We are a contract packer and build the line equipment for our customers' halls ourselves.
Cartons are still stacked by hand, so we need a column palletizer robot that runs on a floor rail.

1. Twenty a year, from our own welding, sheet-metal and machine shop. Our mill travels 640 mm; longer faces can only be ground.
2. Payload 60 kg, head included. Tool flange ISO 9409-1-63-4-M6, turning through 360°.
3. Speeds: 2 m/s along the rail, 1.4 m/s across it, 350°/s in turning. Vertically 1.5 m/s empty, and 0.8 m/s continuously with full payload. Six cycles a minute.
4. Include a head for cartons 204 × 272 × 230 mm, up to 6 kg.
5. The stations exist, both on one side. Euro pallets lie lengthwise on 180 mm high rollers, their centreline 1,050 mm from the rail's. Cartons wait on an 850 mm high infeed, centred up to 1,315 mm from the rail's centreline. Pick point to farthest pallet place is 1,520 mm along the rail; allow 2.4 m of travel for later stations.
6. Stack to 2.4 m above the floor, under a 4.2 m ceiling. The rail may take 4.4 m of floor, which can fall 20 mm over that length.
7. Under 1,000 kg, for our lifting gear.
8. Place cartons within 5 mm.
9. A head lowered onto an obstacle must give way and stop the machine.
10. On power loss the lift must hold 1.5 times the loaded weight. Fitters must be able to work safely under the raised beam.
11. Supply: 400 V three-phase, at most 6 kW, and air at 6 bar, joined at one place. The cabinet stands apart. Stops to EN 60204-1, category 1, inside a fence.
12. Card dust everywhere; weekly wiping with damp cloths. Tall surfaces must not need repainting.
13. Belts, if any, must be changeable with the column standing.

The designer's answer:

**What the loads come to**

The payload is 58 kg plus a 2 kg head. I estimate 119 kg of lifted parts, so the lift carries 177 × 9.81 = 1,736 N. About 540 kg moves along the rail.

At full reach, 82 kg hangs 1.4 m from the rail's middle and the 95 kg beam group about 0.6 m. The overhang moment is (82 × 1.4 + 95 × 0.6) × 9.81 = 1.69 kN m. It runs through beam, lift plate, column, carriage and feet.

In work, ramps stay at or below 5 m/s². This keeps cartons on the cups and an unsprung head on its rests.

**Choices that shape the machine**

| Question | Taken | Rejected, and why |
|---|---|---|
| Drive along the rail | Belt clamped at both bed ends; a pulley rides with the column | Rack: needs greasing in card dust. Belt driven from one end: needs a return run and is softer |
| Lift | 2 kW servo, 20:1, no counterweight | Counterweight: about 147 kg more for the rail drive to move, and its path crosses the drives inside the column |
| Lift ratio | 20:1 gives 2,380 N | 15:1 gives 1,790 N, 97% of it used by weight. 25:1 needs 7,030 rpm at 1.5 m/s |
| Beam section | Closed tube 200 × 150 × 4 | Open channel of that size: the load sits 234 mm off the beam's axis and twists an open section far more than a closed one |
| Column | Two folded channels, guide wall and back wall | Bought 300 tube: needs large openings cut for the drives and cross plates |
| Giving way | Free upward slide | Force sensor: nothing yields while the axis stops |

**Keeping a one-sided machine on its feet**

The bed is a 350 × 200 × 6 tube, 3,700 long, with five pairs of outriggers 800 across. About the loaded side's feet, bed and column resist with (830 − 119) × 9.81 × 0.36 = 2.5 kN m. The overhang beyond them, 1.06 kN m, and a cross ramp at full height, 410 N × 3.36 m, ask 2.4 kN m. That margin is too thin, so each of the ten pads takes two M12 floor anchors. M20 levelling screws take up the floor's fall.

Four size 30 ball blocks carry the column, 320 apart across and 510 along. The worst block sees about 10 kN with the beam high and the rail axis ramping; such blocks are rated near 30 kN. The pitch also keeps the four milled seats within 610 mm, inside the mill's travel.

**Stiffness up the column and along the beam**

The column's side walls and guide wall give about 7.2 × 10⁷ mm⁴. With the beam 3 m up, the overhang leans the column 0.5 mm and drops the head another 0.5 mm. The beam bends 0.15 mm under the 82 kg. Stress is minor: 1,400 N at the flange gives 1,400 × 1,220 / 162,000 mm³ = 11 MPa at the beam's root.

Four size 25 blocks guide the lift plate, 244 apart across and 370 in height. The beam carries two size 20 rails, 150 apart.

**Forces against drives**

Belt force is motor torque × ratio × 0.95 / pulley radius.

| Axis | Needed | Available |
|---|---|---|
| Rail | 540 kg × 2.5 m/s² = 1,350 N, plus rotor and friction | 1,790 N rated, 2,800 N peak |
| Lift | 1,736 N standing | 2,380 N rated, 4,000 N peak |
| Cross | 82 kg × 5 m/s² = 410 N | 450 N rated, 1,350 N peak |
| Turning | 60 kg block 0.5 × 0.4 m, 2.05 kg m²: 180° in about 1 s at 30 N m | 30 N m rated, 60 N m peak |

The rail reducer is rated 100 N m and 150 N m peak; the belt asks 91 and 143 N m. Its pulley overhangs and carries two runs at 2,300 N, each leaning 32°, so 2 × 2,300 × cos 32° = 3.9 kN. At peak force near a rail's end one run can reach 5,100 N and the load about 6.5 kN, just under the 6,600 N of its taper roller output; that rating is to be confirmed for the belt's place, 10 mm beyond the shaft's middle. The lift's output sees about the same at its peak.

The rail drive sits inside the column's foot, on a cheek with a dowelled base. It comes out whole once the foot cover is off. The lift drive sits in a bulkhead near the column's top.

**A head that yields, turns and breathes**

The wrist rides on one short rail and rests on two rubber buffers by its own weight. It can rise 140 mm. An inductive switch stops the machine after about 10 mm of rise. An empty head lowered at 1.5 m/s then needs about 120 mm to stop, so a rise of 100 mm would be 30 short. The wrist's sleeve is 160 mm long to hang the head low enough: with 120 mm, the hood would strike the carriage when turned towards the beam.

Vacuum enters the hollow spindle between two lip seals, so no hose winds up as the head turns. A filter keeps card dust from the seals. Eight 40 mm cups stand in two rows. One carton covers four of them, and flow valves shut the rest. Four cups hold 4 × π × 18² mm² × 0.06 N/mm² = 244 N; 6 kg ramped at 5 m/s² asks 89 N.

**Making twenty a year**

No piece justifies moulds or dies. Plates and sheets are laser-cut and sections sawn; machining is kept to working faces and small parts.

| Family | Material | Process and what it asks |
|---|---|---|
| Bed, outriggers | S235, painted | Sawn hollow section, welded |
| Rail seats | S235 or 304 bright bar | Welded on; each pair ground in one holding, then tapped |
| Carriage plate, lift plate | S235, the first painted, the second zinc-plated | Laser-cut; all block seats milled in one set-up |
| Column, beam | 304, bare | Laser-cut, folded or sawn, welded |
| Covers, duct, cap | 304 sheet | Laser-cut, folded where needed |
| Cross carriage, wrist parts, idlers | Aluminium 6061 | Laser-cut, sawn, milled or turned |
| Axles, sleeve, tool flange | C45 | Turned |
| Spindle | 42CrMo4 | Turned; seal track and bearing seats ground |
| Hood, cup frame, chain roof | Aluminium 5052 | Laser-cut and folded |

Servos, reducers, guides, belts, drive pulleys, cable chains, switches and most pneumatics are bought.

**Leads and air**

Leads and air meet at a connector plate on the bed, with the earth screw beside it. One chain follows the column and a duct climbs its cover. A second chain serves the beam and a third the cross carriage. An earth wire bonds column, beam and cross carriage to the bed, because ball guides are no reliable conductor.

**Assembly and service**

1. Weld bed, column and beam; grind and tap the rail seats.
2. Level and anchor the bed; fit rails and carriage.
3. Equip the column lying on the bench, then dowel and bolt it to the carriage.
4. Insert the rail drive and thread its belt.
5. Bolt on the finished beam; add wrist, head, covers and leads.

The lift belt's carrier unscrews below the beam, so the beam stays on. For work underneath, an M20 screw of class 8.8 in the lift plate runs into one of four holes in the guide wall. With payload it sees about 1,736 N × 55 mm / 474 mm³ = 200 MPa. Weight coming onto it suddenly doubles that, still below the yield of 640 MPa. An M16 would see 1,736 N × 55 mm / 242 mm³ = 390 MPa at rest, and twice that is past its yield. A drop through the hole's play would strike harder still, so the beam must be let down gently onto the screw before anyone goes beneath.

**Check against the brief**

| Need | Verdict |
|---|---|
| Payload 60 kg, flange, 360° | Met with the load centred under the flange: 1,736 N of the lift's 2,380 N, four M6 on a 63 mm circle, 180° each way; off-centre loads to be tested |
| Speeds | Met by the motors: rail and lift turn 5,625 rpm of 6,000, cross axis 2,688 and turning 2,917 of 3,000. The reducers' permitted input speed is to be confirmed. Lifting 60 kg at 0.8 m/s takes about 1.5 kW. At 1.5 m/s it takes 2.7 kW, for moments only |
| Six cycles a minute | Calculated 8.6 s: four 0.85 m lifts 4.9, two rail moves 3.1, gripping 0.6. To be tested |
| Cartons of 6 kg | Met: 2.7 times when lifting, about twice in sideways ramps at a friction of 0.5, and 1.7 times when rail and cross axes ramp together. Leakage through the card is to be tested |
| Reach and travel | Met: 150 to 1,400 mm from the rail's middle, 2,650 mm along it, between switches |
| Stack 2.4 m | Met: cups work from 293 to 2,943 mm. Over the bed the controller keeps them above 335 mm, clear of the 325 mm high buffer posts |
| Ceiling, floor | Met: 3,766 mm high, bed 3,980 mm long over its end pads; feet can lift the bed 50 mm |
| Under 1,000 kg | Met on estimate, 830 kg |
| Placing within 5 mm | About 1.2 mm of calculated deflection; joints and guides to be tested |
| Giving way | With full payload at 0.8 m/s met on calculation, to be tested: 10 mm to trip and 54 mm to stop, against 140. Empty at 1.5 m/s not shown: 10 + 120 = 130 mm leaves only 10 mm on an estimated weight, and so hard a stop can slacken the lift belt when the beam is low. Belt tension and stopping distance must be worked out with weighed parts before release. Loaded, 1.5 m/s would need about 170 mm to stop, so the controller lowers loads at 0.8 m/s at most |
| Brake | Met by the brake: 3,500 N, twice the loaded weight. Missed if the lift belt breaks, as nothing else holds the beam |
| Work under the beam | Met on calculation, with the beam let down onto the parking screw first: it has 3.2 times to yield at rest and 1.6 when loaded suddenly. To be tested; at four heights only |
| Supply | Not yet secured: the motors are rated 5.15 kW at their shafts, and losses and short peaks come on top. At peak force and full speed the rail motor alone would give 2,800 N × 2 m/s / 0.95 = 5.9 kW, so the controller must cap the axes' joint power. The cap and the cycle time it allows are to be worked out, then tested with the cabinet |
| Category 1 stop | Brakes and switches provided; to be tested with the cabinet |
| Dust | Guides have wipers but run open; life to be tested. Weekly damp wiping is missed so far: the guide rails are plain steel, the sleeve, spindle and tool flange only blackened, and all need a rustproof coating |
| No repainting | Met for column and beam, which are bare, for the lift plate and upper buffer posts, which are zinc-plated, and for the anodised hood. Missed for the upper drives, which are painted; may the bought drives keep their makers' paint? |
| Belt changes | Provided for; to be tried on the first machine |

Three more points concern the drives. The lift brake acts through one belt, with no second catch. A spring-applied clamp on the lift plate must therefore grip a lift rail whenever the beam stands still with its drive off, and hold 1.5 × 1,736 = 2,600 N; its type, weight and supply lead are to be worked out. At peak force the rail belt's slack run can lose its tension near the rail's ends, and the lift belt's when the beam is low, so ramps there must be gentle. The rail axis reaches 2,800 / 540 = 5.2 m/s² before rotor and friction, so in practice it stays somewhat below the 5 m/s² limit.

The model that follows doesn't have the rail clamp yet, and I won't release it until it has.

design.py (build123d, millimetres) builds the pieces and their assembly, and ends with product, the parts list, where each made piece names the folder of its shop programs. Its other words: bodies: what moves as one, the first standing still; joins: how the copies of a body hold; joints: a tree, each at 0 in the pose drawn; after: joints that move first; holds_by: the pair that keeps a setting, or hand, or load; stops: copies that meet at the end of a range; couples: gears, screws, belts and cables; cables: drawn only; order: each copy with the way it comes from, and how far; show: about six seconds of the product at work; stands: false if it is held, hung or bolted down; mounted: what a wall, door or bench holds; slings: cloth or cord fast to two bodies; yearly: how many are made in a year; spec: the ratings, loads, sizes and flows of such a product; drives: what moves each axis; tools: tool points with their payload; tolerances: datums, sizes and fits that matter, by piece. Part 1 of 5:

FILE: design.py
"""Column palletizer on a floor rail: X along the rail (y), Z up the column, Y along the beam (x), a float, and C about the vertical."""

import math
from collections import namedtuple
from contextlib import contextmanager
from functools import cache

from build123d import *


# ---------------------------------------------------------------- standard parts
PITCH = {4: 0.7, 5: 0.8, 6: 1, 8: 1.25, 10: 1.5, 12: 1.75, 16: 2, 20: 2.5}
CLEAR = {4: 4.5, 5: 5.5, 6: 6.6, 8: 9, 10: 11, 12: 13.5, 16: 17.5, 20: 22}
lead_in = 0.5
SINK = {5: (10, 5.5), 6: (11, 6.5), 8: (15, 9), 10: (18, 17)}  # counterbores: across, deep
CAP = {4: (7, 3), 5: (8.5, 4), 6: (10, 5), 8: (13, 6), 10: (16, 8), 12: (18, 10), 16: (24, 14)}  # ISO 4762: head, key
BUTTON = {4: (7.6, 2.2, 2.5), 5: (9.5, 2.75, 3), 6: (10.5, 3.3, 4), 8: (14, 4.4, 5), 10: (17.5, 5.5, 6)}  # ISO 7380: head, height, key
HEXAGON = {5: (8, 3.5, 4.7, 2.7), 8: (13, 5.3, 6.8, 4), 10: (16, 6.4, 8.4, 5), 12: (18, 7.5, 10.8, 6), 16: (24, 10, 14.8, 8), 20: (30, 12.5, 18, 10)}  # across flats, bolt head, nut, thin nut
CLINCH = {4: (5.4, 7.9, 2), 6: (8.7, 11, 4)}  # self-clinching nuts: shank, body, height
KEY = {16: (5, 2, 2.3), 20: (6, 2.5, 2.8), 32: (10, 3, 3.3)}  # DIN 6885 by shaft: width, height over the shaft, depth in the hub

Guide = namedtuple("Guide", "w h pitch screw sink height under block_w block_l across along block_screw thread")
guide30 = Guide(28, 26, 80, 8, 12, 45, 6, 60, 98, 40, 40, 8, 12)  # ISO 12090 profile rails
guide25 = Guide(23, 22, 60, 6, 9, 40, 5.5, 48, 84, 35, 35, 6, 9)
guide20 = Guide(20, 17.5, 60, 5, 8.5, 30, 4.5, 44, 78, 32, 36, 5, 6.5)
# The rails' seats are bright bars, clamped face down on the welding table while they are stitched on. Each pair is then finished in one holding
# of the weldment, in one plane to 0.02; the first rail is set to a straightedge, the second from the carriage.
seat_stock = 0.5  # taken off on the long-bed grinder, since the mill travels 640 only
edge_break = 0.3  # of the cut edges that a hand meets, on pieces too large for the tumbler

Servo = namedtuple("Servo", "size length flange spigot circle screw shaft reach clamp")  # clamp: the screw of the reducer's hub on its shaft
x_servo = Servo(100, 255, 12, 95, 115, 8, 19, 40, 6)
z_servo = Servo(100, 255, 12, 95, 115, 8, 19, 40, 6)
y_servo = Servo(80, 185, 10, 70, 90, 6, 19, 35, 6)
c_servo = Servo(60, 125, 8, 50, 70, 5, 14, 30, 4)
socket_rise, socket_back, socket_long, plug_thread, plug_long = 24, 40, 28, 23, 52  # M23 angled sockets

Gear = namedtuple("Gear", "d length adapter spigot circle screw shaft reach ratio")
x_gear, x_gear_axis = Gear(115, 88, 45, 80, 100, 10, 32, 70, 15), 38  # the motor's axis stands so far behind the mounting face
z_gear = Gear(115, 132, 54, 80, 100, 10, 32, 70, 20)
y_gear = Gear(80, 65, 46, 60, 70, 6, 20, 40, 8)
c_gear = Gear(60, 58, 38, 60, 75, 5, 16, 28, 50)
gear_collar, c_flange_d, c_flange_t, sun_d, sun_dip, hub_land, hub_screw_drop, hub_slit = 5, 88, 8, 12, 8, 6, 13, 1.5

belt_pitch, belt_back, belt_tooth, belt_line = 10, 2, 2.3, 0.91  # AT10; belt_line: from the pulley's tips to the cords
plate_l, plate_t, plate_hole_pitch, wide_plate, slim_plate = 200, 15, 50, (75, 29.5), (44, 16)  # AT10 clamp plates: width, and the screws from the middle
wide_plate_screws, slim_plate_screws = ([(s * x, plate_hole_pitch * (k - 1.5)) for s in (-1, 1) for k in range(4)] for _, x in (wide_plate, slim_plate))
wide_belt, slim_belt, big_teeth, small_teeth = 50, 25, 32, 25  # the belts are set to 2300 N a run on X, 1600 N on Z with the beam parked, and 800 N on Y
big_r, small_r = (n * belt_pitch / math.tau - belt_line for n in (big_teeth, small_teeth))
wheel_w, small_wheel_w, flange_t, flange_rise, flange_screw_r = 56, 28, 2, 5, 30
plain_r, hub_d, hub_l, small_hub_d, small_hub_l = 60, 60, 17, 36, 14.5
axle_d, axle_end_d, axle_span, axle_end_l, axle_collar_d = 20, 16, 76, 14, 25
b6004, b6204, b7205 = (20, 27, 27.6, 42, 12, 0.6), (20, 28.6, 29.2, 47, 14, 1), (25, 38.5, 39, 52, 15, 1)  # bore, rings' parting, outside, width, edge
ring_grip = 0.015  # the wheels' bores under their bearings' outer rings: N7; the flanges shut the rings in
seat_grip = 0.01  # the turning spindle over its bearings' bores: k5
axle_slide, axle_float = 0.01, 0.3  # the standing axles under their bearings' bores, g6, and their collars short of the inner rings
washer_d, washer_t, small_washer_d, small_washer_t = 45, 12, 28, 8
switch_l, switch_gap, overtravel, y_overtravel = 80, 2, 25, 15  # M12 x 1 inductive switches; the last ones trip so far before the buffers
# With 60 kg, from full speed and after 20 ms, X stops in 450, Z in 170 going down and 85 going up, and Y in 90
x_slow, z_slow, y_slow = 500, (180, 100), 100  # the slow-down switches trip so far before the buffers
lug_ring, lug_ring_t, lug_barrel = 11, 1.5, 20  # earth lugs
buffer_d, buffer_l, small_buffer_d, small_buffer_l = 40, 50, 25, 20

x_range, z_range, y_range, float_range, c_range = (-1820, 880), (-1100, 1600), (-245, 1035), (0, 140), (-180, 180)

# ---------------------------------------------------------------- bed
bed_w, bed_h, bed_t, bed_l, bed_mid, bed_top = 350, 200, 6, 3700, -375, 235
bed_ends = (bed_mid - bed_l / 2, bed_mid + bed_l / 2)
x_gauge, x_seat_xs, x_seat_t, x_rail_l = 320, (-30, 15), 20 - seat_stock, 3440
x_seat_top = bed_top + x_seat_t
leg_size, leg_t, leg_span, leg_z, leg_pitch, leg_pairs = 80, 5, 800, 115, 900, 5
leg_ys = [bed_mid + leg_pitch * (k - (leg_pairs - 1) / 2) for k in range(leg_pairs)]
jack_x, jack_l, pad_l, pad_w, pad_t, anchor_pitch = 360, 225, 170, 60, 20, 120
jack_sleeve_d, jack_sleeve_t = 30, 4
bed_plugs = [(-68, -335), (-55, -1035), (0, -1035), (-45, -1155), (115, -1930)]  # screws that blank off spare holes
end_pad_w, end_pad_l, end_pad_t, tongue_w, tongue_l = 250, 180, 15, 90, 140
post_w, post_l, post_h, post_x, post_front, post_axis, post_screws = 45, 105, 75, 100, 130, 55, (42, 85)
anchor_w, anchor_front, anchor_t, anchor_tail, anchor_h, anchor_clamp_t = 80, 170, 10, 40, 45, 10
pull_z = anchor_t + plate_t + belt_back / 2  # the tensioning screws pull in line with the belt
pull_block_t, pull_block_h, pull_screw_l = 20, 50, 80
x_belt_z = bed_top + end_pad_t + anchor_t + plate_t
cam_w, cam_l, cam_h, x_switch_y, x_switch_xs = 20, 80, 20, -100, (-104, -76, -48)
x_switch_z = bed_top + cam_h + switch_gap
x_cams = [(x_switch_xs[lane], x_switch_y + x_range[end] + (1 - 2 * end) * (before - cam_l / 2)) for lane, end, before in ((0, 0, overtravel), (1, 0, x_slow), (1, 1, x_slow), (2, 1, overtravel))]
tray_x, tray_h, tray_t, tray_screw_x, tray_post_x = (200, 360), 25, 2, 216, (190, 315)
tray_floor, tray_screw_pair = bed_top + tray_t, (-18, 18)
tray_screw_ys = [y + d for y in leg_ys for d in tray_screw_pair]
inlet_y, inlet_x, inlet_zs, inlet_t, inlet_foot = -720, 365, (35, 230), 4, 60
inlet_screws = [(inlet_y + 38, z) for z in (70, 200)]
inlet_rows, inlet_cut, air_port, connector_screws = (118, 182), (82, 36), (251, 52), [(s * 51.5, t * 16) for s in (-1, 1) for t in (-1, 1)]
inlet_box_size, inlet_box_d, inlet_box_t, inlet_box_z, inlet_gland_pitch = 160, 80, 4, sum(inlet_rows) / 2, 34
inlet_box_screws = [(s * (inlet_box_size / 2 - 9), t * (inlet_box_size / 2 - 9)) for s in (-1, 1) for t in (-1, 1)]
inlet_glands, trunk_gland = [(inlet_gland_pitch * (k - 1.5), z - inlet_box_z) for z in inlet_rows for k in range(4)], (-inlet_gland_pitch, 0)
tray_slot, bed_earth = (240, 330, -537, -445), (-490, 150)

# ---------------------------------------------------------------- X carriage, and its drive inside the column's foot
car_w, car_front, car_back, car_t, seat_step = 400, -225, 415, 20, 1.5
block_seat_l, block_seat_r, block_seat_x = 100, 10, (x_gauge - guide30.block_w) / 2 - 0.2
car_under = x_seat_top + guide30.height - seat_step
car_top = car_under + car_t
x_blocks = [(s * x_gauge / 2, y) for s in (-1, 1) for y in (-160, 350)]
x_idler_ys, x_idler_z, x_pulley_rise = (0, 140), x_belt_z + belt_back + plain_r, 100
x_pulley_y, x_pulley_z = sum(x_idler_ys) / 2, x_idler_z + x_pulley_rise
cheek_t, cheek_over, cheek_low, cheek_dowel_l = 15, 30, 55, 30
cheek_web, cheek_head, cheek_foot_w, cheek_foot_l, cheek_foot_h = 12, 52, 40, 220, 60  # the drive cheek is screwed to a broad foot
cheek_foot_x, cheek_foot_ties = axle_span / 2 + cheek_web, [(x_pulley_y + y, 45) for y in (-40, 0, 40)]
cheek_foot_screws = [(cheek_foot_x + x, x_pulley_y + s * 95) for x in (11, 30) for s in (-1, 1)]
cheek_dowels = [(cheek_foot_x + cheek_foot_w / 2, x_pulley_y + s * 40) for s in (-1, 1)]
outer_cheek_screws = [(-(axle_span + cheek_t) / 2, x_pulley_y + s * 45) for s in (-1, 1)]
axle_washer = (8.4, 24, 2)  # ISO 7093: bore, outside, thick
x_drive_way = [[0, 0, 66], [-39, 0, 0], [0, -500, 0]]  # the whole drive comes out so through the column's front, once the foot cover is off
car_window = (72, 284)

# ---------------------------------------------------------------- column; heights count from the top of its foot plate
foot_t, foot_front, foot_back, foot_screw_x = 18, -150, 385, 175
foot_top = car_top + foot_t
foot_screws = [(s * foot_screw_x, y) for s in (-1, 1) for y in (-95, 30, 155, 280)]
foot_dowels = [(-foot_screw_x, -35), (foot_screw_x, 218)]
foot_opening = [(-118, -120), (100, -120), (100, 215), (-90, 215), (-90, -75), (-118, -75)]
col_w, col_d, col_h, col_t, col_r, col_lip, cover_t = 300, 300, 3430, 5, 7, 46, 2
col_flat, col_gap = col_w / 2 - col_t - col_r, col_w / 2 - col_lip
gusset_t, gusset_h, gusset_l, gusset_toe, gusset_tip = 12, 430, 137, 55, 17
row_pitch, row_count, cover_screw_x, top_row = 570, 5, 118, col_h - 22
rows = [row_pitch * (k + 1) for k in range(row_count)]
side_screw_ys, web_t, web_r, web_lip, web_ys, web_hole = (50, 250), 3, 4, 38, (16, 281), (200, 70, 255)
web_drop = col_h - top_row
back_start, back_window_w, back_rung = 535, 150, 100
low_cover_w, low_screw_x, low_rows, cover_notch, entry_at, entry_d = 244, 113, (30, 190), (-62, 58, 125), (60, 492), 56
seam_row, column_earth = back_start - 20, (40, 250)
z_gauge, z_seat_w, z_seat_t, z_rail_l, z_rail_start = 244, 30, 15 - seat_stock, 3360, 40
lift_y, lift_h, lift_hole_d = 150, 3210, 184
bulk_x, bulk_t, bulk_h, bulk_screw_pitch, bulk_dowel_pitch = -91, 15, 220, 96, 180
cup_d, cup_bore, cup_flange_d, cup_flange_t, cup_floor, cup_circle = 136, 120, 176, 12, 10, 156
pulley_reach = wheel_w / 2 + hub_l + gear_collar  # from a reducer's face to the middle of its belt
z_gear_x = -pulley_reach
z_belt_y, z_idler_hs, z_window_w, z_window_h, z_take_up = 322, (70, 3090), 76, 140, 12
z_idler_y = z_belt_y - big_r
idler_block_w, idler_block_d, idler_block_h, idler_screw_pitch, shoe_w, shoe_t = 34, 45, 90, 56, 24, 10
idler_screw_x = (axle_span + idler_block_w) / 2
lug_h, lug_t, lug_d, jack_y, lug_screw_l = z_idler_hs[0] + 80, 15, 20, 9, 50
z_buffer_x, z_switch_x = 60, 85
duct_x, duct_d, duct_hs, duct_t, duct_foot = (12, 108), 60, (545, 1835), 1.5, 24
clip_rows, lift_lead_xs = rows[3:], (29, 19)
Enclosure = namedtuple("Enclosure", "w h d")
junction, junction_at, case_t, lid_d, case_inset = Enclosure(120, 200, 80), (-40, 316), 3, 15, 22
junction_glands = [(y, h) for h in (75, 45, 15, -15, -45, -75) for y in (-20, -46)]
junction_top_gland, terminal_w, terminal_h, terminal_boss = (-14, -33), 42, 43, 10

# ---------------------------------------------------------------- lift plate and beam; heights count from the beam's middle
lift_w, lift_t, lift_low, lift_high, z_block_zs = 370, 15, -275, 195, (-225, 145)
lift_window = (260, 180)
lift_seat_x = (z_gauge - guide25.block_w) / 2 - 0.2
lift_face = col_d + z_seat_t + guide25.height - seat_step
beam_z = foot_top + buffer_l - z_range[0] - lift_low
z_blocks = [(s * z_gauge / 2, z) for s in (-1, 1) for z in z_block_zs]
z_post_h = beam_z - foot_top + lift_high + z_range[1] + buffer_l
z_switch_hs = (buffer_l + overtravel, buffer_l + z_slow[0], z_post_h - buffer_l - z_slow[1], z_post_h - buffer_l - overtravel)
z_clamp_z = -95  # the belt's carrying end takes the upper 12 teeth of the clamp plate, the return end the other 8
carrier_t, carrier_tail, carrier_relief = lift_face - z_belt_y - belt_back, 75, 6
carrier_screws = [(s * 20, -plate_l / 2 - z) for s in (-1, 1) for z in (20, 55)]
park_at, park_l, park_back = (-80, 168), 90, 25  # run into a hole of the guide wall, this screw holds the beam for work under it; drawn back
park_hs = [beam_z - foot_top + park_at[1] + row_pitch * k for k in range(-1, 3)]
root_w, root_h, root_t, root_window = 360, 280, 10, (280, 140)
root_screws = [(x, s * 122) for s in (-1, 1) for x in (-160, -60, 60, 160)]
root_dowels, root_earth = [(-110, -122), (110, -122)], (110, 122)
beam_y = lift_face + lift_t + root_t
beam_h, beam_d, beam_t, beam_tip, beam_root = 200, 150, 4, -1650, 180
beam_plugs = [(-1500, -55), (-1055, -55), (-613, 65)]  # screws that blank off spare holes
root_cover_t, root_cover_lip, root_cover_screws = 2, 25, [(beam_root - 14, y) for y in (45, 110)]
root_cover_window, root_cover_window_at = (96, 32, 6), (72, 59)
brace_w, brace_angle, brace_l, brace_foot, brace_screws = 56, 25, 490, 38, [(-167, -257), (-167, -227)]
y_gauge, y_seat_w, y_seat_t, y_seat_xs, y_rail_l, y_rail_mid = 150, 25, 12, (-1640, 175), 1600, -760
y_seat_face = beam_d + y_seat_t
y_block_face = y_seat_face + guide20.height
y_belt_y, y_idler_x, y_pulley_x, y_idler_hole = 173.5, -1600, 110, 25
y_gear_y = y_belt_y + small_wheel_w / 2 + small_hub_l + gear_collar
mount_l, mount_h, mount_gap, mount_floor, mount_screw_xs = 120, 180, 100, 10, (-25, 40)
y_buffer_y, y_stop_l, y_stop_screws = 197, 45, (25, 38)
bush_d, bush_bore, bush_foot, nut_block, pull_lug = 44, 13, 5, (32, 16, 20, 40), (8, 24, 40)
guide_y, guide_size, guide_t, guide_xs, guide_screws = 78, 32, 2, (-1645, -185), (-1600, -1150, -700, -250)
beam_entries, beam_entry_d = [(-825, 28), (-775, 54)], 36  # the motor's plugs pass their grommets

# ---------------------------------------------------------------- Y carriage, float, wrist and head; x counts from the spindle
spindle_x = -1170
slide_y = beam_y + y_block_face
slide_w, slide_t, slide_low, slide_high, spine_w, spine_low, spine_high = 330, 20, -120, 105, 104, -145, 235
slide_channel, slide_channel_d, slide_notch, slide_notch_zs, slide_earth = 106, 8, 30, (-95, 25), (140, 20)
y_blocks = [(x, t * y_gauge / 2) for x in (slide_notch - 120, 120) for t in (-1, 1)]
y_switch_z = -15
y_switch_xs = [spindle_x + y_range[0] - slide_w / 2 + slide_notch + before for before in (y_overtravel, y_slow)] + [spindle_x + y_range[1] + slide_w / 2 - before for before in (y_slow, y_overtravel)]
y_holder_w, y_holder_t, y_clamp_plate_t, y_clamp_fix = 48, 16, 8, [(-60, 16), (60, 16)]
y_clamp_y = y_belt_y - y_block_face
float_stop_d, float_stop_h, float_stop_screw_xs, float_buffer_xs = 46, 20, (-44, -18, 18, 44), (-32, 32)
float_low, float_high = spine_low + float_stop_h + small_buffer_l, spine_high - float_stop_h - float_range[1]
float_t, float_block_zs, float_y = 12, (-63, 33), slide_t + guide20.height
float_rail_l, float_rail_z = 336, (spine_low + spine_high) / 2
switch_block, switch_block_at, switch_block_pitch = (20, 48, 38), (-90, 85), 26
wrist_y, wrist_z = float_y + float_t + 55, spine_low - 40  # so low that the hood passes under the carriage with the float up
holder_d, holder_h, holder_screws = 100, 45, [(s * 42, t * 12.5) for s in (-1, 1) for t in (-1, 1)]
sleeve_d, sleeve_l, sleeve_flange_d, sleeve_flange_t = 66, 160, 100, 10
sleeve_screws = [(s * 21, t * 36) for s in (-1, 1) for t in (-1, 1)]
seal_d, seal_w, chamber_d, chamber_top, port_z, bearing_low, bearing_high = 40, 7, 36, 33, 20, 44, 141
spacer_bore, lantern_h, lantern_bore, lantern_spigot, lantern_floor, coupling_d, coupling_hub = 46, 70, 46, 3.8, 3, 55, 21
rod_d, rod_top, hub_top, tool_face = 25, -6, -106, -138
spindle_d, seat_d, hub_seat_d, end_d, spindle_top, shoulder_r = 30, 25, 20, 16, 192, 1  # seal track, bearing seats, the flange's seat and the ends
thread_l, locknut_pitch, hub_nut_pitch, km5, km4 = 9, 1.5, 1, (38, 7), (32, 6)  # locknuts: outside, thick
spindle_tip, tip_groove, vacuum_d, vacuum_step = tool_face - 10, (tool_face - 4, 2.6, 12.8), 8.5, (9, 90)
tool_d, tool_t, tool_circle, tool_recess, tool_recess_d, tool_screw, tool_pin = 80, 10, 63, 40, 8, 6, 6  # ISO 9409-1-63-4-M6
tool_hub_ds, tool_screws = (50, 34), [(s * tool_circle / math.sqrt(8), t * tool_circle / math.sqrt(8)) for s in (-1, 1) for t in (-1, 1)]
manifold_size, manifold_h, manifold_spigot, manifold_ring, manifold_bore_l, pin_depth = 80, 36, 5, 34, 17, 8
suction_z, gallery_z, gallery_d = -13, -27, 7  # the spindle draws from the filter by the upper way, the filter from the cups by the lower
spigot_d, port_thread = tool_recess - 0.05, (10, 10, 1)  # M10 x 1, 10 deep
frame_xs, frame_w, frame_h, frame_t, frame_r, frame_taper = (-228, 258), 212, 26, 4, 5, 60
frame_under, frame_screws = -manifold_h - frame_t, [(s * 32, s * 12) for s in (-1, 1)]
frame_window_xs, frame_notch_x, frame_window_w = (40, 150), 205, 100
cup_xs, cup_y, cup_slot, sucker_d, sucker_l = (-183, -50, 50, 183), 80, 50, 40, 30
hood_xs, hood_top, hood_angle, hood_t, hood_skirt, hood_nose = (42, 285), 36, 5, 2, -3, (215, 16)  # nose: where it begins, and its height at the tip
hood_leg_x, hood_screws = 20, [(33, -8), (33, -28)]
filter_x, filter_head, filter_axis, filter_bowl, filter_port_z, filter_screws = -187, (36, 56, 52), 26, (52, 22, 18), 42, [(0, -16), (0, 16)]  # bowl: across, barrel, cone
elbow_rise, elbow_reach = 13, 26
tower_t, tower_r, tower_xs, tower_low, tower_reach, tower_base_x = 4, 5, (-20, 45), 112, 182, -105
tower_screws = [(-35, 125), (35, 125), (35, 160)]
roof_at, roof_angle, roof_l, roof_reach, roof_t, roof_r, roof_skirt = (-112, 368), 13, 205, 177, 2, 3, 12  # over the leads where they leave the Y chain
roof_low, roof_screws = 240, [(37, 250), (37, 269)]
valve_box, valve_box_at = Enclosure(170, 88, 60), (-106, 232)
valve_box_glands = [(-1, -27, 14), (-1, -27, -14), (1, -27, 0)]
ejector_size, ejector_at, ejector_pitch = (75, 35, 42), (-64, 162), 50

Chain = namedtuple("Chain", "w h pitch radius fixed moving sag plates screw holes")  # fixed, moving: the straight runs; each keeps a link at the end of travel
link_t, link_play = 2, 0.2
wide_end, slim_end = ((-8, 8), 85), ((0,), 30)  # an end link's screws: their places along it, and their pitch across
x_chain, x_chain_x, x_chain_y = Chain(105, 45, 56, 165, 510, 975, 30, (-1, -1), 5, wide_end), 285, -1075
z_chain, z_chain_x, z_chain_h = Chain(105, 45, 56, 140, 1085, 620, 0, (-1, -1), 5, wide_end), 242, 825
y_chain, y_chain_y, y_chain_x = Chain(60, 34, 46, 93, 565, 295, 0, (-1, 1), 4, slim_end), 41, -1435
x_chain_z = tray_floor + x_chain.h / 2 + x_chain.radius
z_chain_y = lift_face + seat_step - 3 - z_chain.h / 2 - z_chain.radius
y_chain_z = (beam_h + y_chain.h) / 2 + y_chain.radius
tower_top = y_chain_z + y_chain.radius - y_chain.h / 2
bracket_t, bracket_r = 3, 4
x_bracket_y, x_bracket_low, x_bracket_x, x_bracket_reach, x_bracket_screws = -52, 232, 345, -160, [(-22, 250), (-22, 280)]
x_bracket_top = x_chain_z + x_chain.radius + x_chain.sag + x_chain.h / 2 + bracket_t - foot_top
x_window, x_window_h = (x_chain.w - 9, x_chain.h - 11, 6), x_bracket_top - bracket_t - x_chain.h / 2 - 5
z_bracket_hs, z_bracket_x, z_bracket_l, z_bracket_screws = (1864, 1940), 308, 62, [(60, 1886), (60, 1922)]
z_plate_xs, z_plate_zs, z_plate_screws = (156, 300), (-50, 40), [(170, -30), (170, 20)]

# ---------------------------------------------------------------- what it works on: pallet station, infeed and cartons
# The spindle reaches from y = -1108 to 1542 and from x = -1400 to -150 between its switches. The stations stand along the rail
# so that every carton's middle but the upright one's lies inside: the farthest on the pallet are at y = -1057 and x = -1359
roller_d, roller_top, roller_pitch, roller_count, roller_xs, station_end = 80, 180, 155, 17, (-1535, -560), 50
pallet_size, pallet_x, pallet_front = (800, 1200, 144), -1050, -1160
carton_size, carton_gap, carton_layers = (204, 272, 230), 2, ((4, 4, 0), (3, 5, 90), (4, 1, 0))  # across, deep, turn
station_motor_at = (-435, -2430, 75)
infeed_xs, infeed_ys, infeed_top, infeed_roller_d, infeed_pitch = (-1500, -850), (310, 1750), 850, 50, 80
infeed_cartons, upright_carton = [(-1315, 460), (-1130, 1140)], (-1240, 1570)

X, Y, Z = Vector(1, 0, 0), Vector(0, 1, 0), Vector(0, 0, 1)
LOW = (Align.CENTER, Align.CENTER, Align.MIN)
SIDES = (-1, 1)


# ---------------------------------------------------------------- features
def aim(point, way, x=None):
    """A place at the point whose z axis is way."""
    return Plane(origin=point, z_dir=way, x_dir=x).location


def about(size, middle=0):
    return middle - size / 2, middle + size / 2


def circle(d, count, start=0):
    return [(d / 2 * math.cos(a := math.radians(start + 360 * k / count)), d / 2 * math.sin(a)) for k in range(count)]


def row(length, pitch):
    """Places at that pitch, evenly about the middle of the length."""
    count = round(length / pitch)
    return [pitch * (k - (count - 1) / 2) for k in range(count)]


def at_x(x, points):
    return [(x, a, b) for a, b in points]


def at_y(y, points):
    return [(a, y, b) for a, b in points]


def at_z(z, points):
    return [(a, b, z) for a, b in points]


def block(xs, ys, zs, mode=Mode.ADD):
    with Locations(Vector(*(sum(span) / 2 for span in (xs, ys, zs)))):
        Box(*(abs(b - a) for a, b in (xs, ys, zs)), mode=mode)


def bosses(points, way, d, length, mode=Mode.ADD):
    with Locations(*[aim(p, way) for p in points]):
        Cylinder(d / 2, length, align=LOW, mode=mode)


def holes(points, way, d, depth):
    bosses(points, way, d, depth, Mode.SUBTRACT)


def tapped(points, way, d, depth, pitch=None):
    """Blind threads, with the tap drill's hole running on."""
    pitch = pitch or PITCH[d]
    holes(points, way, d, depth)
    holes(points, way, round(d - pitch + 0.001, 1), depth + 2 * pitch)


def register(points, way, d, depth):
    """Close bores with a lead-in."""
    holes(points, way, d, depth)
    with Locations(*[aim(p, way) for p in points]):
        Cone(d / 2 + lead_in, d / 2, lead_in, align=LOW, mode=Mode.SUBTRACT)


def counterbored(points, way, d, through):
    holes(points, way, CLEAR[d], through)
    holes(points, way, *SINK[d])


def break_edges(edges, size):
    """With no size, the piece stays as it is cut."""
    if size:
        chamfer(edges, size)


def rims(p, *ways):
    """The edges of the piece's farthest face each way."""
    return [e for way in ways for e in p.faces().sort_by(Axis((0, 0, 0), way))[-1].edges()]


def cut_edges(p, t):
    """Where a folded sheet's skin meets its cut faces."""
    sides = {}
    for face in p.faces():
        for e in face.edges():
            sides.setdefault(e, []).append(face.normal_at(e @ 0.5))
    return [e for e, (a, b) in sides.items() if a.dot(b) < 0.5 and abs(e.length - t) > 0.01]


def panel(us, vs, r=0, mode=Mode.ADD):
    """In a sketch: a rectangle between those sizes."""
    with Locations((sum(us) / 2, sum(vs) / 2)):
        RectangleRounded(us[1] - us[0], vs[1] - vs[0], r, mode=mode) if r else Rectangle(us[1] - us[0], vs[1] - vs[0], mode=mode)


def polygon(points):
    area = sum(a[0] * b[1] - a[1] * b[0] for a, b in zip(points, points[1:] + points[:1]))
    return Wire.make_polygon(points if area > 0 else points[::-1])


def outline(points, r=0):
    face = Face(polygon(points))
    return face.fillet_2d(r, face.vertices()) if r else face


def turned(*profile, mode=Mode.ADD):
    """Revolves a list of (diameter, z) about Z."""
    revolve(Plane.XZ * outline([(d / 2, z) for d, z in profile]), Axis.Z, mode=mode)


def folded(line, t, r):
    """The section of a sheet folded at right angles: one face follows the line, the metal lies to its left, r is the inner radius."""
    line = [Vector(p) for p in line]
    ways = [(b - a).normalized() for a, b in zip(line, line[1:])]
    lefts = [Z.cross(w) * t for w in ways]
    other = [p + s for p, s in zip(line, [lefts[0], *(a + b for a, b in zip(lefts, lefts[1:])), lefts[-1]])]
    with BuildSketch() as s:
        add(outline([(p.X, p.Y) for p in line + other[::-1]]))
        for k in range(1, len(line) - 1):
            turns_left = ways[k - 1].cross(ways[k]).Z > 0
            for corner, radius in ((line[k], r + t * turns_left), (other[k], r + t * (not turns_left))):
                fillet(s.vertices().sort_by_distance(corner)[0], radius)
    return s.sketch


def box_section(w, h, t):
    with BuildSketch() as s:
        RectangleRounded(w, h, 2 * t)
        RectangleRounded(w - 2 * t, h - 2 * t, t, mode=Mode.SUBTRACT)
    return s.sketch


def keyway(shaft, z0, z1):
    """In a hub, toward +x."""
    block((0, shaft / 2 + KEY[shaft][2]), about(KEY[shaft][0]), (z0, z1), Mode.SUBTRACT)


def key_floor(shaft):
    """How far a keyseat's floor lies from the axis."""
    width, over, _ = KEY[shaft]
    return shaft / 2 + over - min(width, 8)


def key_shape(shaft, z, length, top, mode):
    """A round-ended key on a shaft, toward +x, or its seat."""
    with BuildSketch(mode=Mode.PRIVATE) as s:
        SlotOverall(length, KEY[shaft][0], rotation=90)
    extrude(Plane.YZ.offset(key_floor(shaft)) * Pos(0, z) * s.sketch, amount=top - key_floor(shaft), mode=mode)


def tooth_outline(teeth):
    """AT10 pulley stock, with a gap toward +x."""
    pitch_r = teeth * belt_pitch / math.tau
    tip, gap = pitch_r - belt_line, ((-3.8, 0), (-2.75, 2.5), (2.75, 2.5), (3.8, 0))
    return [((tip - deep) * math.cos(a := (k * belt_pitch + s) / pitch_r), (tip - deep) * math.sin(a)) for k in range(teeth) for s, deep in gap]


class Track:
    """A belt's cord line round wheels (u, v, radius), in turn; a negative radius lies on the belt's back."""

    def __init__(self, wheels):
        self.wheels = [(Vector(u, v), r) for u, v, r in wheels]
        pairs = list(zip(self.wheels, self.wheels[1:] + self.wheels[:1]))
        self.leave = [math.atan2((b - a).Y, (b - a).X) - math.acos((r - q) / (b - a).length) for (a, r), (b, q) in pairs]
        self.spans = [math.sqrt((b - a).length ** 2 - (r - q) ** 2) for (a, r), (b, q) in pairs]
        self.wraps = [abs(r) * (math.copysign(1, r) * (self.leave[k] - self.leave[k - 1]) % math.tau) for k, (_, r) in enumerate(self.wheels)]
        self.starts = [sum(self.wraps[:k]) + sum(self.spans[:k]) for k in range(len(wheels))]
        self.length = sum(self.wraps) + sum(self.spans)
        self.step = self.length / round(self.length / belt_pitch)

    def point(self, s, out=0):
        """The place s along the line, moved out toward the belt's back."""
        s %= self.length
        k = max(k for k, start in enumerate(self.starts) if start <= s + 1e-9)
        (centre, r), on = self.wheels[k], s - self.starts[k]
        a = self.leave[k - 1] + min(on, self.wraps[k]) / r
        normal = Vector(math.cos(a), math.sin(a))
        p = centre + normal * (r + out) + Z.cross(normal) * max(on - self.wraps[k], 0)
        return p.X, p.Y

    def turn(self, k, tooth):
        """The angle of wheel k at which its gaps take the teeth, when a tooth stands at that place."""
        u, v = self.point(self.starts[k] + (tooth - self.starts[k] - self.wraps[k] / 2) % self.step + self.wraps[k] / 2)
        return math.degrees(math.atan2(v - self.wheels[k][0].Y, u - self.wheels[k][0].X))

    def side(self, tooth, start, end):
        """The toothed side between two places."""
        first = start + 4 + (tooth - start - 4) % self.step
        teeth = [first + k * self.step for k in range(int((end - 4 - first) / self.step) + 1)]
        return [self.point(s + along, -belt_line - deep) for s in teeth for along, deep in TOOTH]

    def back(self, start, end):
        """In a line builder: the back between two places."""
        marks = sorted({start, end, *(s for a, w in zip(self.starts, self.wraps) for s in (a, a + w) if start + 0.01 < s < end - 0.01)})
        for a, b in zip(marks, marks[1:]):
            p, m, q = (self.point(s, belt_back - belt_line) for s in (a, (a + b) / 2, b))
            Line(p, q) if math.dist(m, [(u + v) / 2 for u, v in zip(p, q)]) < 1e-4 else ThreePointArc(p, m, q)


TOOTH = ((-3.55, 0), (-2.4, belt_tooth), (2.4, belt_tooth), (3.55, 0))
GROOVE = ((-3.65, 0), (-2.4, 2.5), (2.4, 2.5), (3.65, 0))  # of a clamp plate: the tooth's flanks bear on it
big_line, small_line, plain_line = big_r + belt_line, small_r + belt_line, plain_r + belt_back - belt_line
z_track = Track([(z_idler_y, z_idler_hs[0], big_line), (z_idler_y, z_idler_hs[1], big_line), (lift_y, lift_h, big_line)])
z_tooth = z_track.wraps[0] + beam_z - foot_top + z_clamp_z - z_idler_hs[0] + belt_pitch / 2
y_track = Track([(y_pulley_x, 0, small_line), (y_idler_x, 0, small_line)])
y_tooth = y_track.wraps[0] + y_pulley_x - spindle_x + belt_pitch / 2
x_track = Track([(x_idler_ys[1], x_idler_z - x_pulley_z, -plain_line), (x_pulley_y, 0, big_line), (x_idler_ys[0], x_idler_z - x_pulley_z, -plain_line)])
x_tooth = x_track.starts[1] + x_track.wraps[1] / 2


def chain_line(chain):
    """The pivots of a cable chain, from its fixed end, about the middle of its bend; the runs point along +u."""
    slope = math.atan2(chain.sag, chain.moving - chain.pitch)
    bend, rise = chain.radius * (math.pi - slope), (chain.moving - chain.pitch) / math.cos(slope)
    corner = Vector(-chain.radius * math.sin(slope), chain.radius * math.cos(slope))
    last = Vector(chain.moving - chain.pitch, chain.radius + chain.sag)
    lower = chain.fixed - chain.pitch
    count = round((lower + bend + rise) / chain.pitch)

    def point(s):
        if s < lower:
            return Vector(lower - s, -chain.radius)
        if s < lower + bend:
            return Vector(-math.sin(a := (s - lower) / chain.radius), -math.cos(a)) * chain.radius
        return corner + (last - corner) * ((s - lower - bend) / rise)

    return [Vector(chain.fixed, -chain.radius), *(point((lower + bend + rise) * k / count) for k in range(count + 1)), last + X * chain.pitch]


def chain_screws(chain, end):
    """On the outer face of the plate of the fixed (0) or moving (1) end link, in the chain's frame."""
    u = (chain.fixed, chain.moving)[end] - chain.pitch / 2
    v = (-chain.radius + chain.plates[0] * chain.h / 2, chain.radius + chain.sag - chain.plates[1] * chain.h / 2)[end]
    return [(u + along, v, s * chain.holes[1] / 2) for along in chain.holes[0] for s in SIDES]


x_chain_at = Plane((x_chain_x, x_chain_y, x_chain_z), x_dir=Y, z_dir=X)
z_chain_at = Plane((z_chain_x, z_chain_y, foot_top + z_chain_h), x_dir=Z, z_dir=-X)
y_chain_at = Plane((y_chain_x, beam_y + y_chain_y, beam_z + y_chain_z), x_dir=X, z_dir=-Y)


def chain_holes(plane, chain, end, origin):
    return [plane.from_local_coords(p) - Vector(origin) for p in chain_screws(chain, end)]


def block_screws(guide, places):
    """(across, along) of the screws of guide blocks at those places."""
    return [(a + s * guide.across / 2, b + t * guide.along / 2) for a, b in places for s in SIDES for t in SIDES]


def case_screws(case, at=(0, 0)):
    return [(at[0] + s * (case.w / 2 - case_inset), at[1] + t * (case.h / 2 - 12)) for s in SIDES for t in SIDES]


x_gear_screws = [(x_pulley_y + a, x_pulley_z - car_top + b) for a, b in circle(x_gear.circle, 4, 45)]
y_block_screws = [(x, z) for z, x in block_screws(guide20, [(z, x) for x, z in y_blocks])]
float_block_screws = block_screws(guide20, [(0, z) for z in float_block_zs])
cover_screws = [(s * cover_screw_x, h) for s in SIDES for h in (*rows, top_row)]
foot_cover_screws = [(s * x, h) for s in SIDES for x, hs in ((low_screw_x, low_rows), (cover_screw_x, [seam_row])) for h in hs]
duct_screws = [(duct_x[0] - duct_foot / 2, h) for h in rows[:3]]
clip_screws = [(0, h) for h in clip_rows]
bulk_screws, bulk_dowels = ([(bulk_x + bulk_t / 2, lift_h + s * pitch / 2) for s in SIDES] for pitch in (bulk_screw_pitch, bulk_dowel_pitch))
side_screws = [(y, h) for y in side_screw_ys for h in (*rows, top_row)]
z_post_screws = [(s * z_buffer_x, z_post_h + d) for s in SIDES for d in post_screws]
y_stop_x, mount_x = spindle_x + y_range[0] - slide_w / 2 + slide_notch - small_buffer_l, y_pulley_x - mount_l / 2
float_stop_screws = [(x, z) for x in float_stop_screw_xs for z in (spine_low + float_stop_h / 2, spine_high - float_stop_h / 2)]
float_buffers = [(x, float_stop_d - small_buffer_d / 2, float_stop_h / 2) for x in float_buffer_xs]
y_clamp_screws = [(along, across) for across, along in slim_plate_screws]
switch_block_screws = [(switch_block_at[0], switch_block_at[1] + s * switch_block_pitch / 2) for s in SIDES]
switch_block_hole = (-switch_block[0] / 2, float_y + float_t / 2 - slide_t, 0)
ejector_screws = [(ejector_at[0] + s * ejector_pitch / 2, ejector_at[1]) for s in SIDES]
holder_z = wrist_z + sleeve_l - sleeve_flange_t - holder_h / 2


# ================================================================ made pieces: bed
@cache
def make_bed_tube(edge=edge_break):
    with BuildPart() as p:
        extrude(Plane.XZ * box_section(bed_w, bed_h, bed_t), amount=bed_l / 2, both=True)
        break_edges(rims(p, Y, -Y), edge)
        holes([(bed_w / 2, y - bed_mid, z - bed_top + bed_h / 2) for y, z in inlet_screws], -X, 6, bed_t)
        holes([(bed_w / 2, bed_earth[0] - bed_mid, bed_earth[1] - bed_top + bed_h / 2)], -X, 5, bed_t)
        holes([(x, y - bed_mid, bed_h / 2) for x, y in bed_plugs], -Z, 6, bed_t)
    return p.part


@cache
def make_x_seat():
    with BuildPart() as p:
        block(x_seat_xs, about(x_rail_l), (0, x_seat_t))
        holes([(0, y, 0) for y in row(x_rail_l, guide30.pitch)], Z, guide30.screw, x_seat_t)
    return p.part


@cache
def make_bed_end_plate(edge=edge_break):
    with BuildPart() as p:
        with BuildSketch():
            RectangleRounded(bed_w - bed_t, bed_h - bed_t, 1.5 * bed_t)
            with GridLocations(50, 45, 6, 2):
                Circle(CLEAR[12] / 2, mode=Mode.SUBTRACT)
        extrude(amount=bed_t)
        break_edges(rims(p, Z), edge)
    return p.part


@cache
def make_end_pad(edge=edge_break):
    with BuildPart() as p:
        half = [(tongue_w / 2, -tongue_l), (tongue_w / 2, 0), (end_pad_w / 2, 0), (end_pad_w / 2, end_pad_l)]
        extrude(outline(half + [(-x, y) for x, y in half[::-1]], 5), amount=end_pad_t)
        break_edges(rims(p, Z, -Z), edge)
        holes([(s * post_x, post_front - y, 0) for s in SIDES for y in post_screws], Z, 10, end_pad_t)
    return p.part


@cache
def make_pull_block():
    with BuildPart() as p:
        Box(anchor_w - 10, pull_block_t, pull_block_h, align=LOW)
        holes([(0, -pull_block_t / 2, pull_z)], Y, CLEAR[12], pull_block_t)
    return p.part


@cache
def make_outrigger():
    with BuildPart() as p:
        extrude(Plane.YZ * box_section(leg_size, leg_size, leg_t), amount=(leg_span - bed_w) / 2)
        holes([(jack_x - bed_w / 2, 0, -leg_size / 2)], Z, CLEAR[20], leg_size)
    return p.part


@cache
def make_jack_sleeve():  # takes the levelling nuts' grip off the outrigger's walls
    with BuildPart() as p:
        with BuildSketch():
            Circle(jack_sleeve_d / 2)
            Circle(jack_sleeve_d / 2 - jack_sleeve_t, mode=Mode.SUBTRACT)
        extrude(amount=leg_size - 2 * leg_t)
    return p.part


@cache
def make_tray_post():
    with BuildPart() as p:
        extrude(Plane.YZ * box_section(leg_size, leg_size, leg_t), amount=tray_post_x[1] - tray_post_x[0])
        holes([(tray_screw_x - tray_post_x[0], y, leg_size / 2) for y in tray_screw_pair], -Z, 5, leg_t)
    return p.part


@cache
def make_switch_cam():
    with BuildPart() as p:
        Box(cam_w, cam_l, cam_h, align=LOW)
    return p.part


@cache
def make_foot_pad():
    with BuildPart() as p:
        with BuildSketch():
            RectangleRounded(pad_w, pad_l, 8)
            with GridLocations(0, anchor_pitch, 1, 2):  # M12 floor anchors
                Circle(7, mode=Mode.SUBTRACT)
        extrude(amount=pad_t)
        holes([(0, 0, 0)], Z, 20, pad_t)
    return p.part


@cache
def make_buffer_post():
    with BuildPart() as p:
        block(about(post_w), (-post_l, 0), (0, post_h))
        counterbored([(0, -y, post_h) for y in post_screws], -Z, 10, post_h)
        tapped([(0, 0, post_axis)], -Y, 10, 16)
    return p.part


@cache
def make_belt_anchor():  # carries the clamp plate; its tail takes the tensioning screw
    with BuildPart() as p:
        block(about(anchor_w), about(plate_l), (0, anchor_t))
        block(about(anchor_w), (-plate_l / 2 - anchor_tail, -plate_l / 2), (0, anchor_h))
        holes(at_z(0, wide_plate_screws), Z, 8, anchor_t)
        tapped([(0, -plate_l / 2 - anchor_tail, pull_z)], Y, 12, 30)
    return p.part


@cache
def make_anchor_clamp():
    with BuildPart() as p:
        with BuildSketch():
            RectangleRounded(anchor_w + 10, plate_l - belt_pitch, 4)
        extrude(amount=anchor_clamp_t)
        holes(at_z(0, wide_plate_screws), Z, CLEAR[8], anchor_clamp_t)
    return p.part


def tray(p, s, edge):
    """The front (-1) or rear (1) length of the chain's tray; they meet on the middle post."""
    w = tray_x[1] - tray_x[0]
    extrude(Plane.XZ * folded([(0, tray_h), (0, 0), (w, 0), (w, tray_h)], tray_t, tray_t), amount=-s * bed_l / 2)
    break_edges(cut_edges(p, tray_t), edge)
    holes([(tray_screw_x - tray_x[0], y - bed_mid, 0) for y in tray_screw_ys if s * (y - bed_mid) > 0], Z, CLEAR[5], tray_t)


@cache
def make_front_tray(edge=edge_break):
    with BuildPart() as p:
        tray(p, -1, edge)
        with BuildSketch():
            panel([x - tray_x[0] for x in tray_slot[:2]], [y - bed_mid for y in tray_slot[2:]], 10)
        extrude(amount=tray_t, mode=Mode.SUBTRACT)
        holes(chain_holes(x_chain_at, x_chain, 0, (tray_x[0], bed_mid, bed_top)), -Z, CLEAR[5], tray_t)
    return p.part


@cache
def make_rear_tray(edge=edge_break):
    with BuildPart() as p:
        tray(p, 1, edge)
    return p.part


@cache
def make_connector_plate():  # also the lid of the inlet box
    x0, z0 = bed_w / 2, inlet_zs[0]
    with BuildPart() as p:
        extrude(folded([(0, inlet_foot), (0, 0), (inlet_x - x0, 0)], inlet_t, inlet_t + 1), amount=inlet_zs[1] - z0)
        with BuildSketch(Plane.XZ):
            for z in inlet_rows:
                panel(about(inlet_cut[0], x_chain_x - x0), about(inlet_cut[1], z - z0), 2)
        extrude(amount=-inlet_t, mode=Mode.SUBTRACT)
        holes([(x_chain_x - x0 + a, 0, z - z0 + b) for z in inlet_rows for a, b in connector_screws], Y, 4, inlet_t)
        holes([(x_chain_x - x0 + a, 0, inlet_box_z - z0 + b) for a, b in inlet_box_screws], Y, CLEAR[5], inlet_t)
        holes([(air_port[0] - x0, 0, air_port[1] - z0)], Y, 16.5, inlet_t)
        holes([(0, y - inlet_y, z - z0) for y, z in inlet_screws], X, CLEAR[6], inlet_t)
    return p.part


# ================================================================ made pieces: X carriage and wheels
@cache
def make_x_carriage(edge=edge_break):
    with BuildPart() as p:
        with BuildSketch():
            panel(about(car_w), (car_front, car_back), 8)
            panel(about(car_window[0]), about(car_window[1], x_pulley_y), 10, Mode.SUBTRACT)
        extrude(amount=car_t)
        break_edges(rims(p, Z, -Z), edge)
        with BuildSketch():  # seats for the guide blocks
            for x, y in x_blocks:
                panel(sorted(math.copysign(v, x) for v in (block_seat_x, car_w)), about(block_seat_l, y), block_seat_r)
        extrude(amount=seat_step, mode=Mode.SUBTRACT)
        break_edges([e for e in p.edges().filter_by(Axis.Y) if (round(abs(e.center().X), 1), round(e.center().Z, 1)) == (car_w / 2, seat_step)], edge)
        counterbored(at_z(car_t, block_screws(guide30, x_blocks)), -Z, 8, car_t)
        holes(at_z(0, foot_screws), Z, 16, car_t)
        holes(at_z(0, foot_dowels), Z, 12, car_t)
        holes(at_z(0, cheek_foot_screws + cheek_dowels), Z, 10, car_t)
        holes(at_z(0, outer_cheek_screws), Z, 8, car_t)
        holes([(x, x_switch_y, 0) for x in x_switch_xs], Z, 12, car_t)
    return p.part


def axle_holes(d, t):
    holes([(0, y, x_idler_z - car_top) for y in x_idler_ys], X, d, t)


@cache
def make_drive_cheek():
    (front, back), axis = about(cheek_foot_l, x_pulley_y), x_pulley_z - car_top
    with BuildPart() as p:
        corners = [(front, 0), (back, 0), (back, cheek_foot_h), (x_pulley_y + cheek_head, axis + cheek_head), (x_pulley_y - cheek_head, axis + cheek_head), (front, cheek_foot_h)]
        extrude(Plane.YZ * outline(corners), amount=cheek_web)
        axle_holes(axle_end_d, cheek_web)
        register([(cheek_web, x_pulley_y, axis)], -X, x_gear.spigot, cheek_web)
        holes(at_x(0, x_gear_screws), X, CLEAR[x_gear.screw], cheek_web)
        holes(at_x(0, cheek_foot_ties), X, 10, cheek_web)
    return p.part


@cache
def make_cheek_foot():
    with BuildPart() as p:
        block((0, cheek_foot_w), about(cheek_foot_l, x_pulley_y), (0, cheek_foot_h))
        axle_holes(CLEAR[16], cheek_foot_w)
        holes(at_x(0, cheek_foot_ties), X, CLEAR[10], cheek_foot_w)
        holes([(x - cheek_foot_x, y, 0) for x, y in cheek_foot_screws], Z, CLEAR[10], cheek_foot_h)
        holes([(x - cheek_foot_x, y, 0) for x, y in cheek_dowels], Z, 10, cheek_dowel_l / 2 + 2)
    return p.part

@cache
def make_outer_cheek():
    with BuildPart() as p:
        with BuildSketch(Plane.YZ) as s:
            panel((x_idler_ys[0] - cheek_over, x_idler_ys[1] + cheek_over), (0, cheek_low))
            fillet(s.vertices().group_by(Axis.Y)[-1], 20)
        extrude(amount=cheek_t)
        axle_holes(axle_end_d, cheek_t)
        holes([(cheek_t / 2, y, 0) for _, y in outer_cheek_screws], Z, CLEAR[8], cheek_low)
    return p.part


flange_screws = circle(2 * flange_screw_r, 3, 60)


def wheel_bore(bearing, width):
    """One bore for both bearings, with lead-ins, and the flanges' threads."""
    w, d = width / 2, bearing[3] - ring_grip
    turned((0, -w), (d + 1, -w), (d, 0.5 - w), (d, w - 0.5), (d + 1, w), (0, w), mode=Mode.SUBTRACT)
    for s in SIDES:
        tapped(at_z(s * w, flange_screws), Z * -s, 4, 10)


@cache
def make_plain_idler():
    with BuildPart() as p:
        Cylinder(plain_r, wheel_w)
        wheel_bore(b6004, wheel_w)
    return p.part


@cache
def make_toothed_idler():
    with BuildPart() as p:
        extrude(outline(tooth_outline(big_teeth)), amount=wheel_w / 2, both=True)
        wheel_bore(b6004, wheel_w)
    return p.part


@cache
def make_y_idler():
    with BuildPart() as p:
        extrude(outline(tooth_outline(small_teeth)), amount=small_wheel_w / 2, both=True)
        wheel_bore(b6204, small_wheel_w)
    return p.part


def wheel_flange(r, bore):
    with BuildPart() as p:
        with BuildSketch():
            Circle(r)
            Circle(bore / 2, mode=Mode.SUBTRACT)
        extrude(amount=flange_t)
        holes(at_z(0, flange_screws), Z, CLEAR[4], flange_t)
    return p.part


@cache
def make_plain_flange():
    return wheel_flange(plain_r + flange_rise, b6004[3] - 6)


@cache
def make_toothed_flange():
    return wheel_flange(round(big_r) + flange_rise, b6004[3] - 6)


@cache
def make_y_flange():
    return wheel_flange(round(small_r) + flange_rise, b6204[3] - 7)


@cache
def make_idler_axle():  # by the threads in their ends, those of X tie the cheeks together
    collar, seat, end, d = (wheel_w - axle_float) / 2 - b6004[4], axle_span / 2, axle_span / 2 + axle_end_l, axle_d - axle_slide
    with BuildPart() as p:
        half = [(axle_collar_d, collar), (d, collar), (d, seat - 0.5), (axle_d - 1, seat), (axle_end_d - 0.04, seat), (axle_end_d - 0.04, end - 1), (axle_end_d - 2.04, end), (0, end)]
        turned(*half, *[(d, -z) for d, z in half[::-1]])
        for s in SIDES:
            tapped([(0, 0, s * end)], Z * -s, 8, 16)
    return p.part


def end_washer(d, t, screw):
    with BuildPart() as p:
        Cylinder(d / 2, t, align=LOW)
        holes([(0, 0, 0)], Z, CLEAR[screw], t)
    return p.part


@cache
def make_pulley_washer():
    return end_washer(washer_d, washer_t, 12)


@cache
def make_y_washer():
    return end_washer(small_washer_d, small_washer_t, 6)


# ================================================================ made pieces: column
@cache
def make_foot_plate(edge=edge_break):  # its underside is faced before welding; the Z seats are ground square to it
    with BuildPart() as p:
        with BuildSketch():
            panel(about(car_w), (foot_front, foot_back), 8)
            add(outline(foot_opening, 6), mode=Mode.SUBTRACT)
        extrude(amount=-foot_t)
        break_edges(rims(p, Z), edge)
        holes(at_z(0, foot_screws), -Z, CLEAR[16], foot_t)
        holes(at_z(0, foot_dowels), -Z, 12, foot_t)
        holes([(s * z_buffer_x, lift_face + lift_t / 2, 0) for s in SIDES], -Z, 10, foot_t)
    return p.part


def side_channel(p, s, edge):
    """The left (-1) or right (1) side of the column."""
    line = [(s * col_gap, cover_t), (s * col_w / 2, cover_t), (s * col_w / 2, col_d - col_t), (s * col_gap, col_d - col_t)]
    extrude(folded(line[::s], col_t, col_r), amount=col_h)
    break_edges(rims(p, Z), edge)
    holes(at_x(s * col_w / 2, side_screws), X * -s, CLEAR[6], col_t)
    holes([(x, cover_t, h) for x, h in cover_screws + foot_cover_screws if x * s > 0], Y, 5, col_t)


@cache
def make_left_channel(edge=edge_break):
    with BuildPart() as p:
        side_channel(p, -1, edge)
        holes([(-col_w / 2, lift_y, lift_h)], X, lift_hole_d, col_t)
    return p.part


@cache
def make_right_channel(edge=edge_break):
    with BuildPart() as p:
        side_channel(p, 1, edge)
        holes(at_x(col_w / 2, [*z_bracket_screws, column_earth]), -X, 5, col_t)
    return p.part


@cache
def make_guide_wall(edge=edge_break):
    with BuildPart() as p:
        with BuildSketch(Plane.XZ):
            panel(about(2 * col_flat), (0, col_h))
            panel(about(z_window_w), (-z_window_h, z_idler_hs[0] + z_window_h / 2), 8, Mode.SUBTRACT)
            panel(about(z_window_w), about(z_window_h, z_idler_hs[1]), 8, Mode.SUBTRACT)
            with Locations(*[(s * idler_screw_x, z_idler_hs[0] + t * idler_screw_pitch / 2) for s in SIDES for t in SIDES]):
                SlotCenterToCenter(2 * z_take_up, CLEAR[10], rotation=90, mode=Mode.SUBTRACT)
        extrude(amount=col_t)
        break_edges(rims(p, Y, -Y), edge)
        holes([(s * idler_screw_x, 0, z_idler_hs[1] + t * idler_screw_pitch / 2) for s in SIDES for t in SIDES], -Y, CLEAR[10], col_t)
        holes(at_y(0, z_post_screws), -Y, CLEAR[10], col_t)
        holes(at_y(0, bulk_screws), -Y, CLEAR[8], col_t)
        holes(at_y(0, bulk_dowels), -Y, 8, col_t)
        holes([(z_switch_x, 0, h) for h in z_switch_hs], -Y, 12, col_t)
        holes([(park_at[0], 0, h) for h in park_hs], -Y, CLEAR[20], col_t)
    return p.part


@cache
def make_back_wall(edge=edge_break):  # the crane's sling goes round its top rung
    with BuildPart() as p:
        with BuildSketch(Plane.XZ):
            panel(about(2 * col_gap), (back_start, col_h))
            for low, high in zip(rows, [*rows[1:], top_row]):
                panel(about(back_window_w - 20 * (high == top_row)), (low + back_rung / 2, high - back_rung / 3), 20, Mode.SUBTRACT)
        extrude(amount=-col_t)
        break_edges(rims(p, Y, -Y), edge)
        holes(at_y(0, [*duct_screws, *clip_screws, (0, top_row)]), Y, 5, col_t)
        holes(at_y(0, bulk_screws), Y, CLEAR[8], col_t)
        holes(at_y(0, bulk_dowels), Y, 8, col_t)
    return p.part


@cache
def make_z_seat():
    with BuildPart() as p:
        Box(z_seat_w, z_rail_l, z_seat_t, align=LOW)
        holes([(0, y, 0) for y in row(z_rail_l, guide25.pitch)], Z, guide25.screw, z_seat_t)
    return p.part
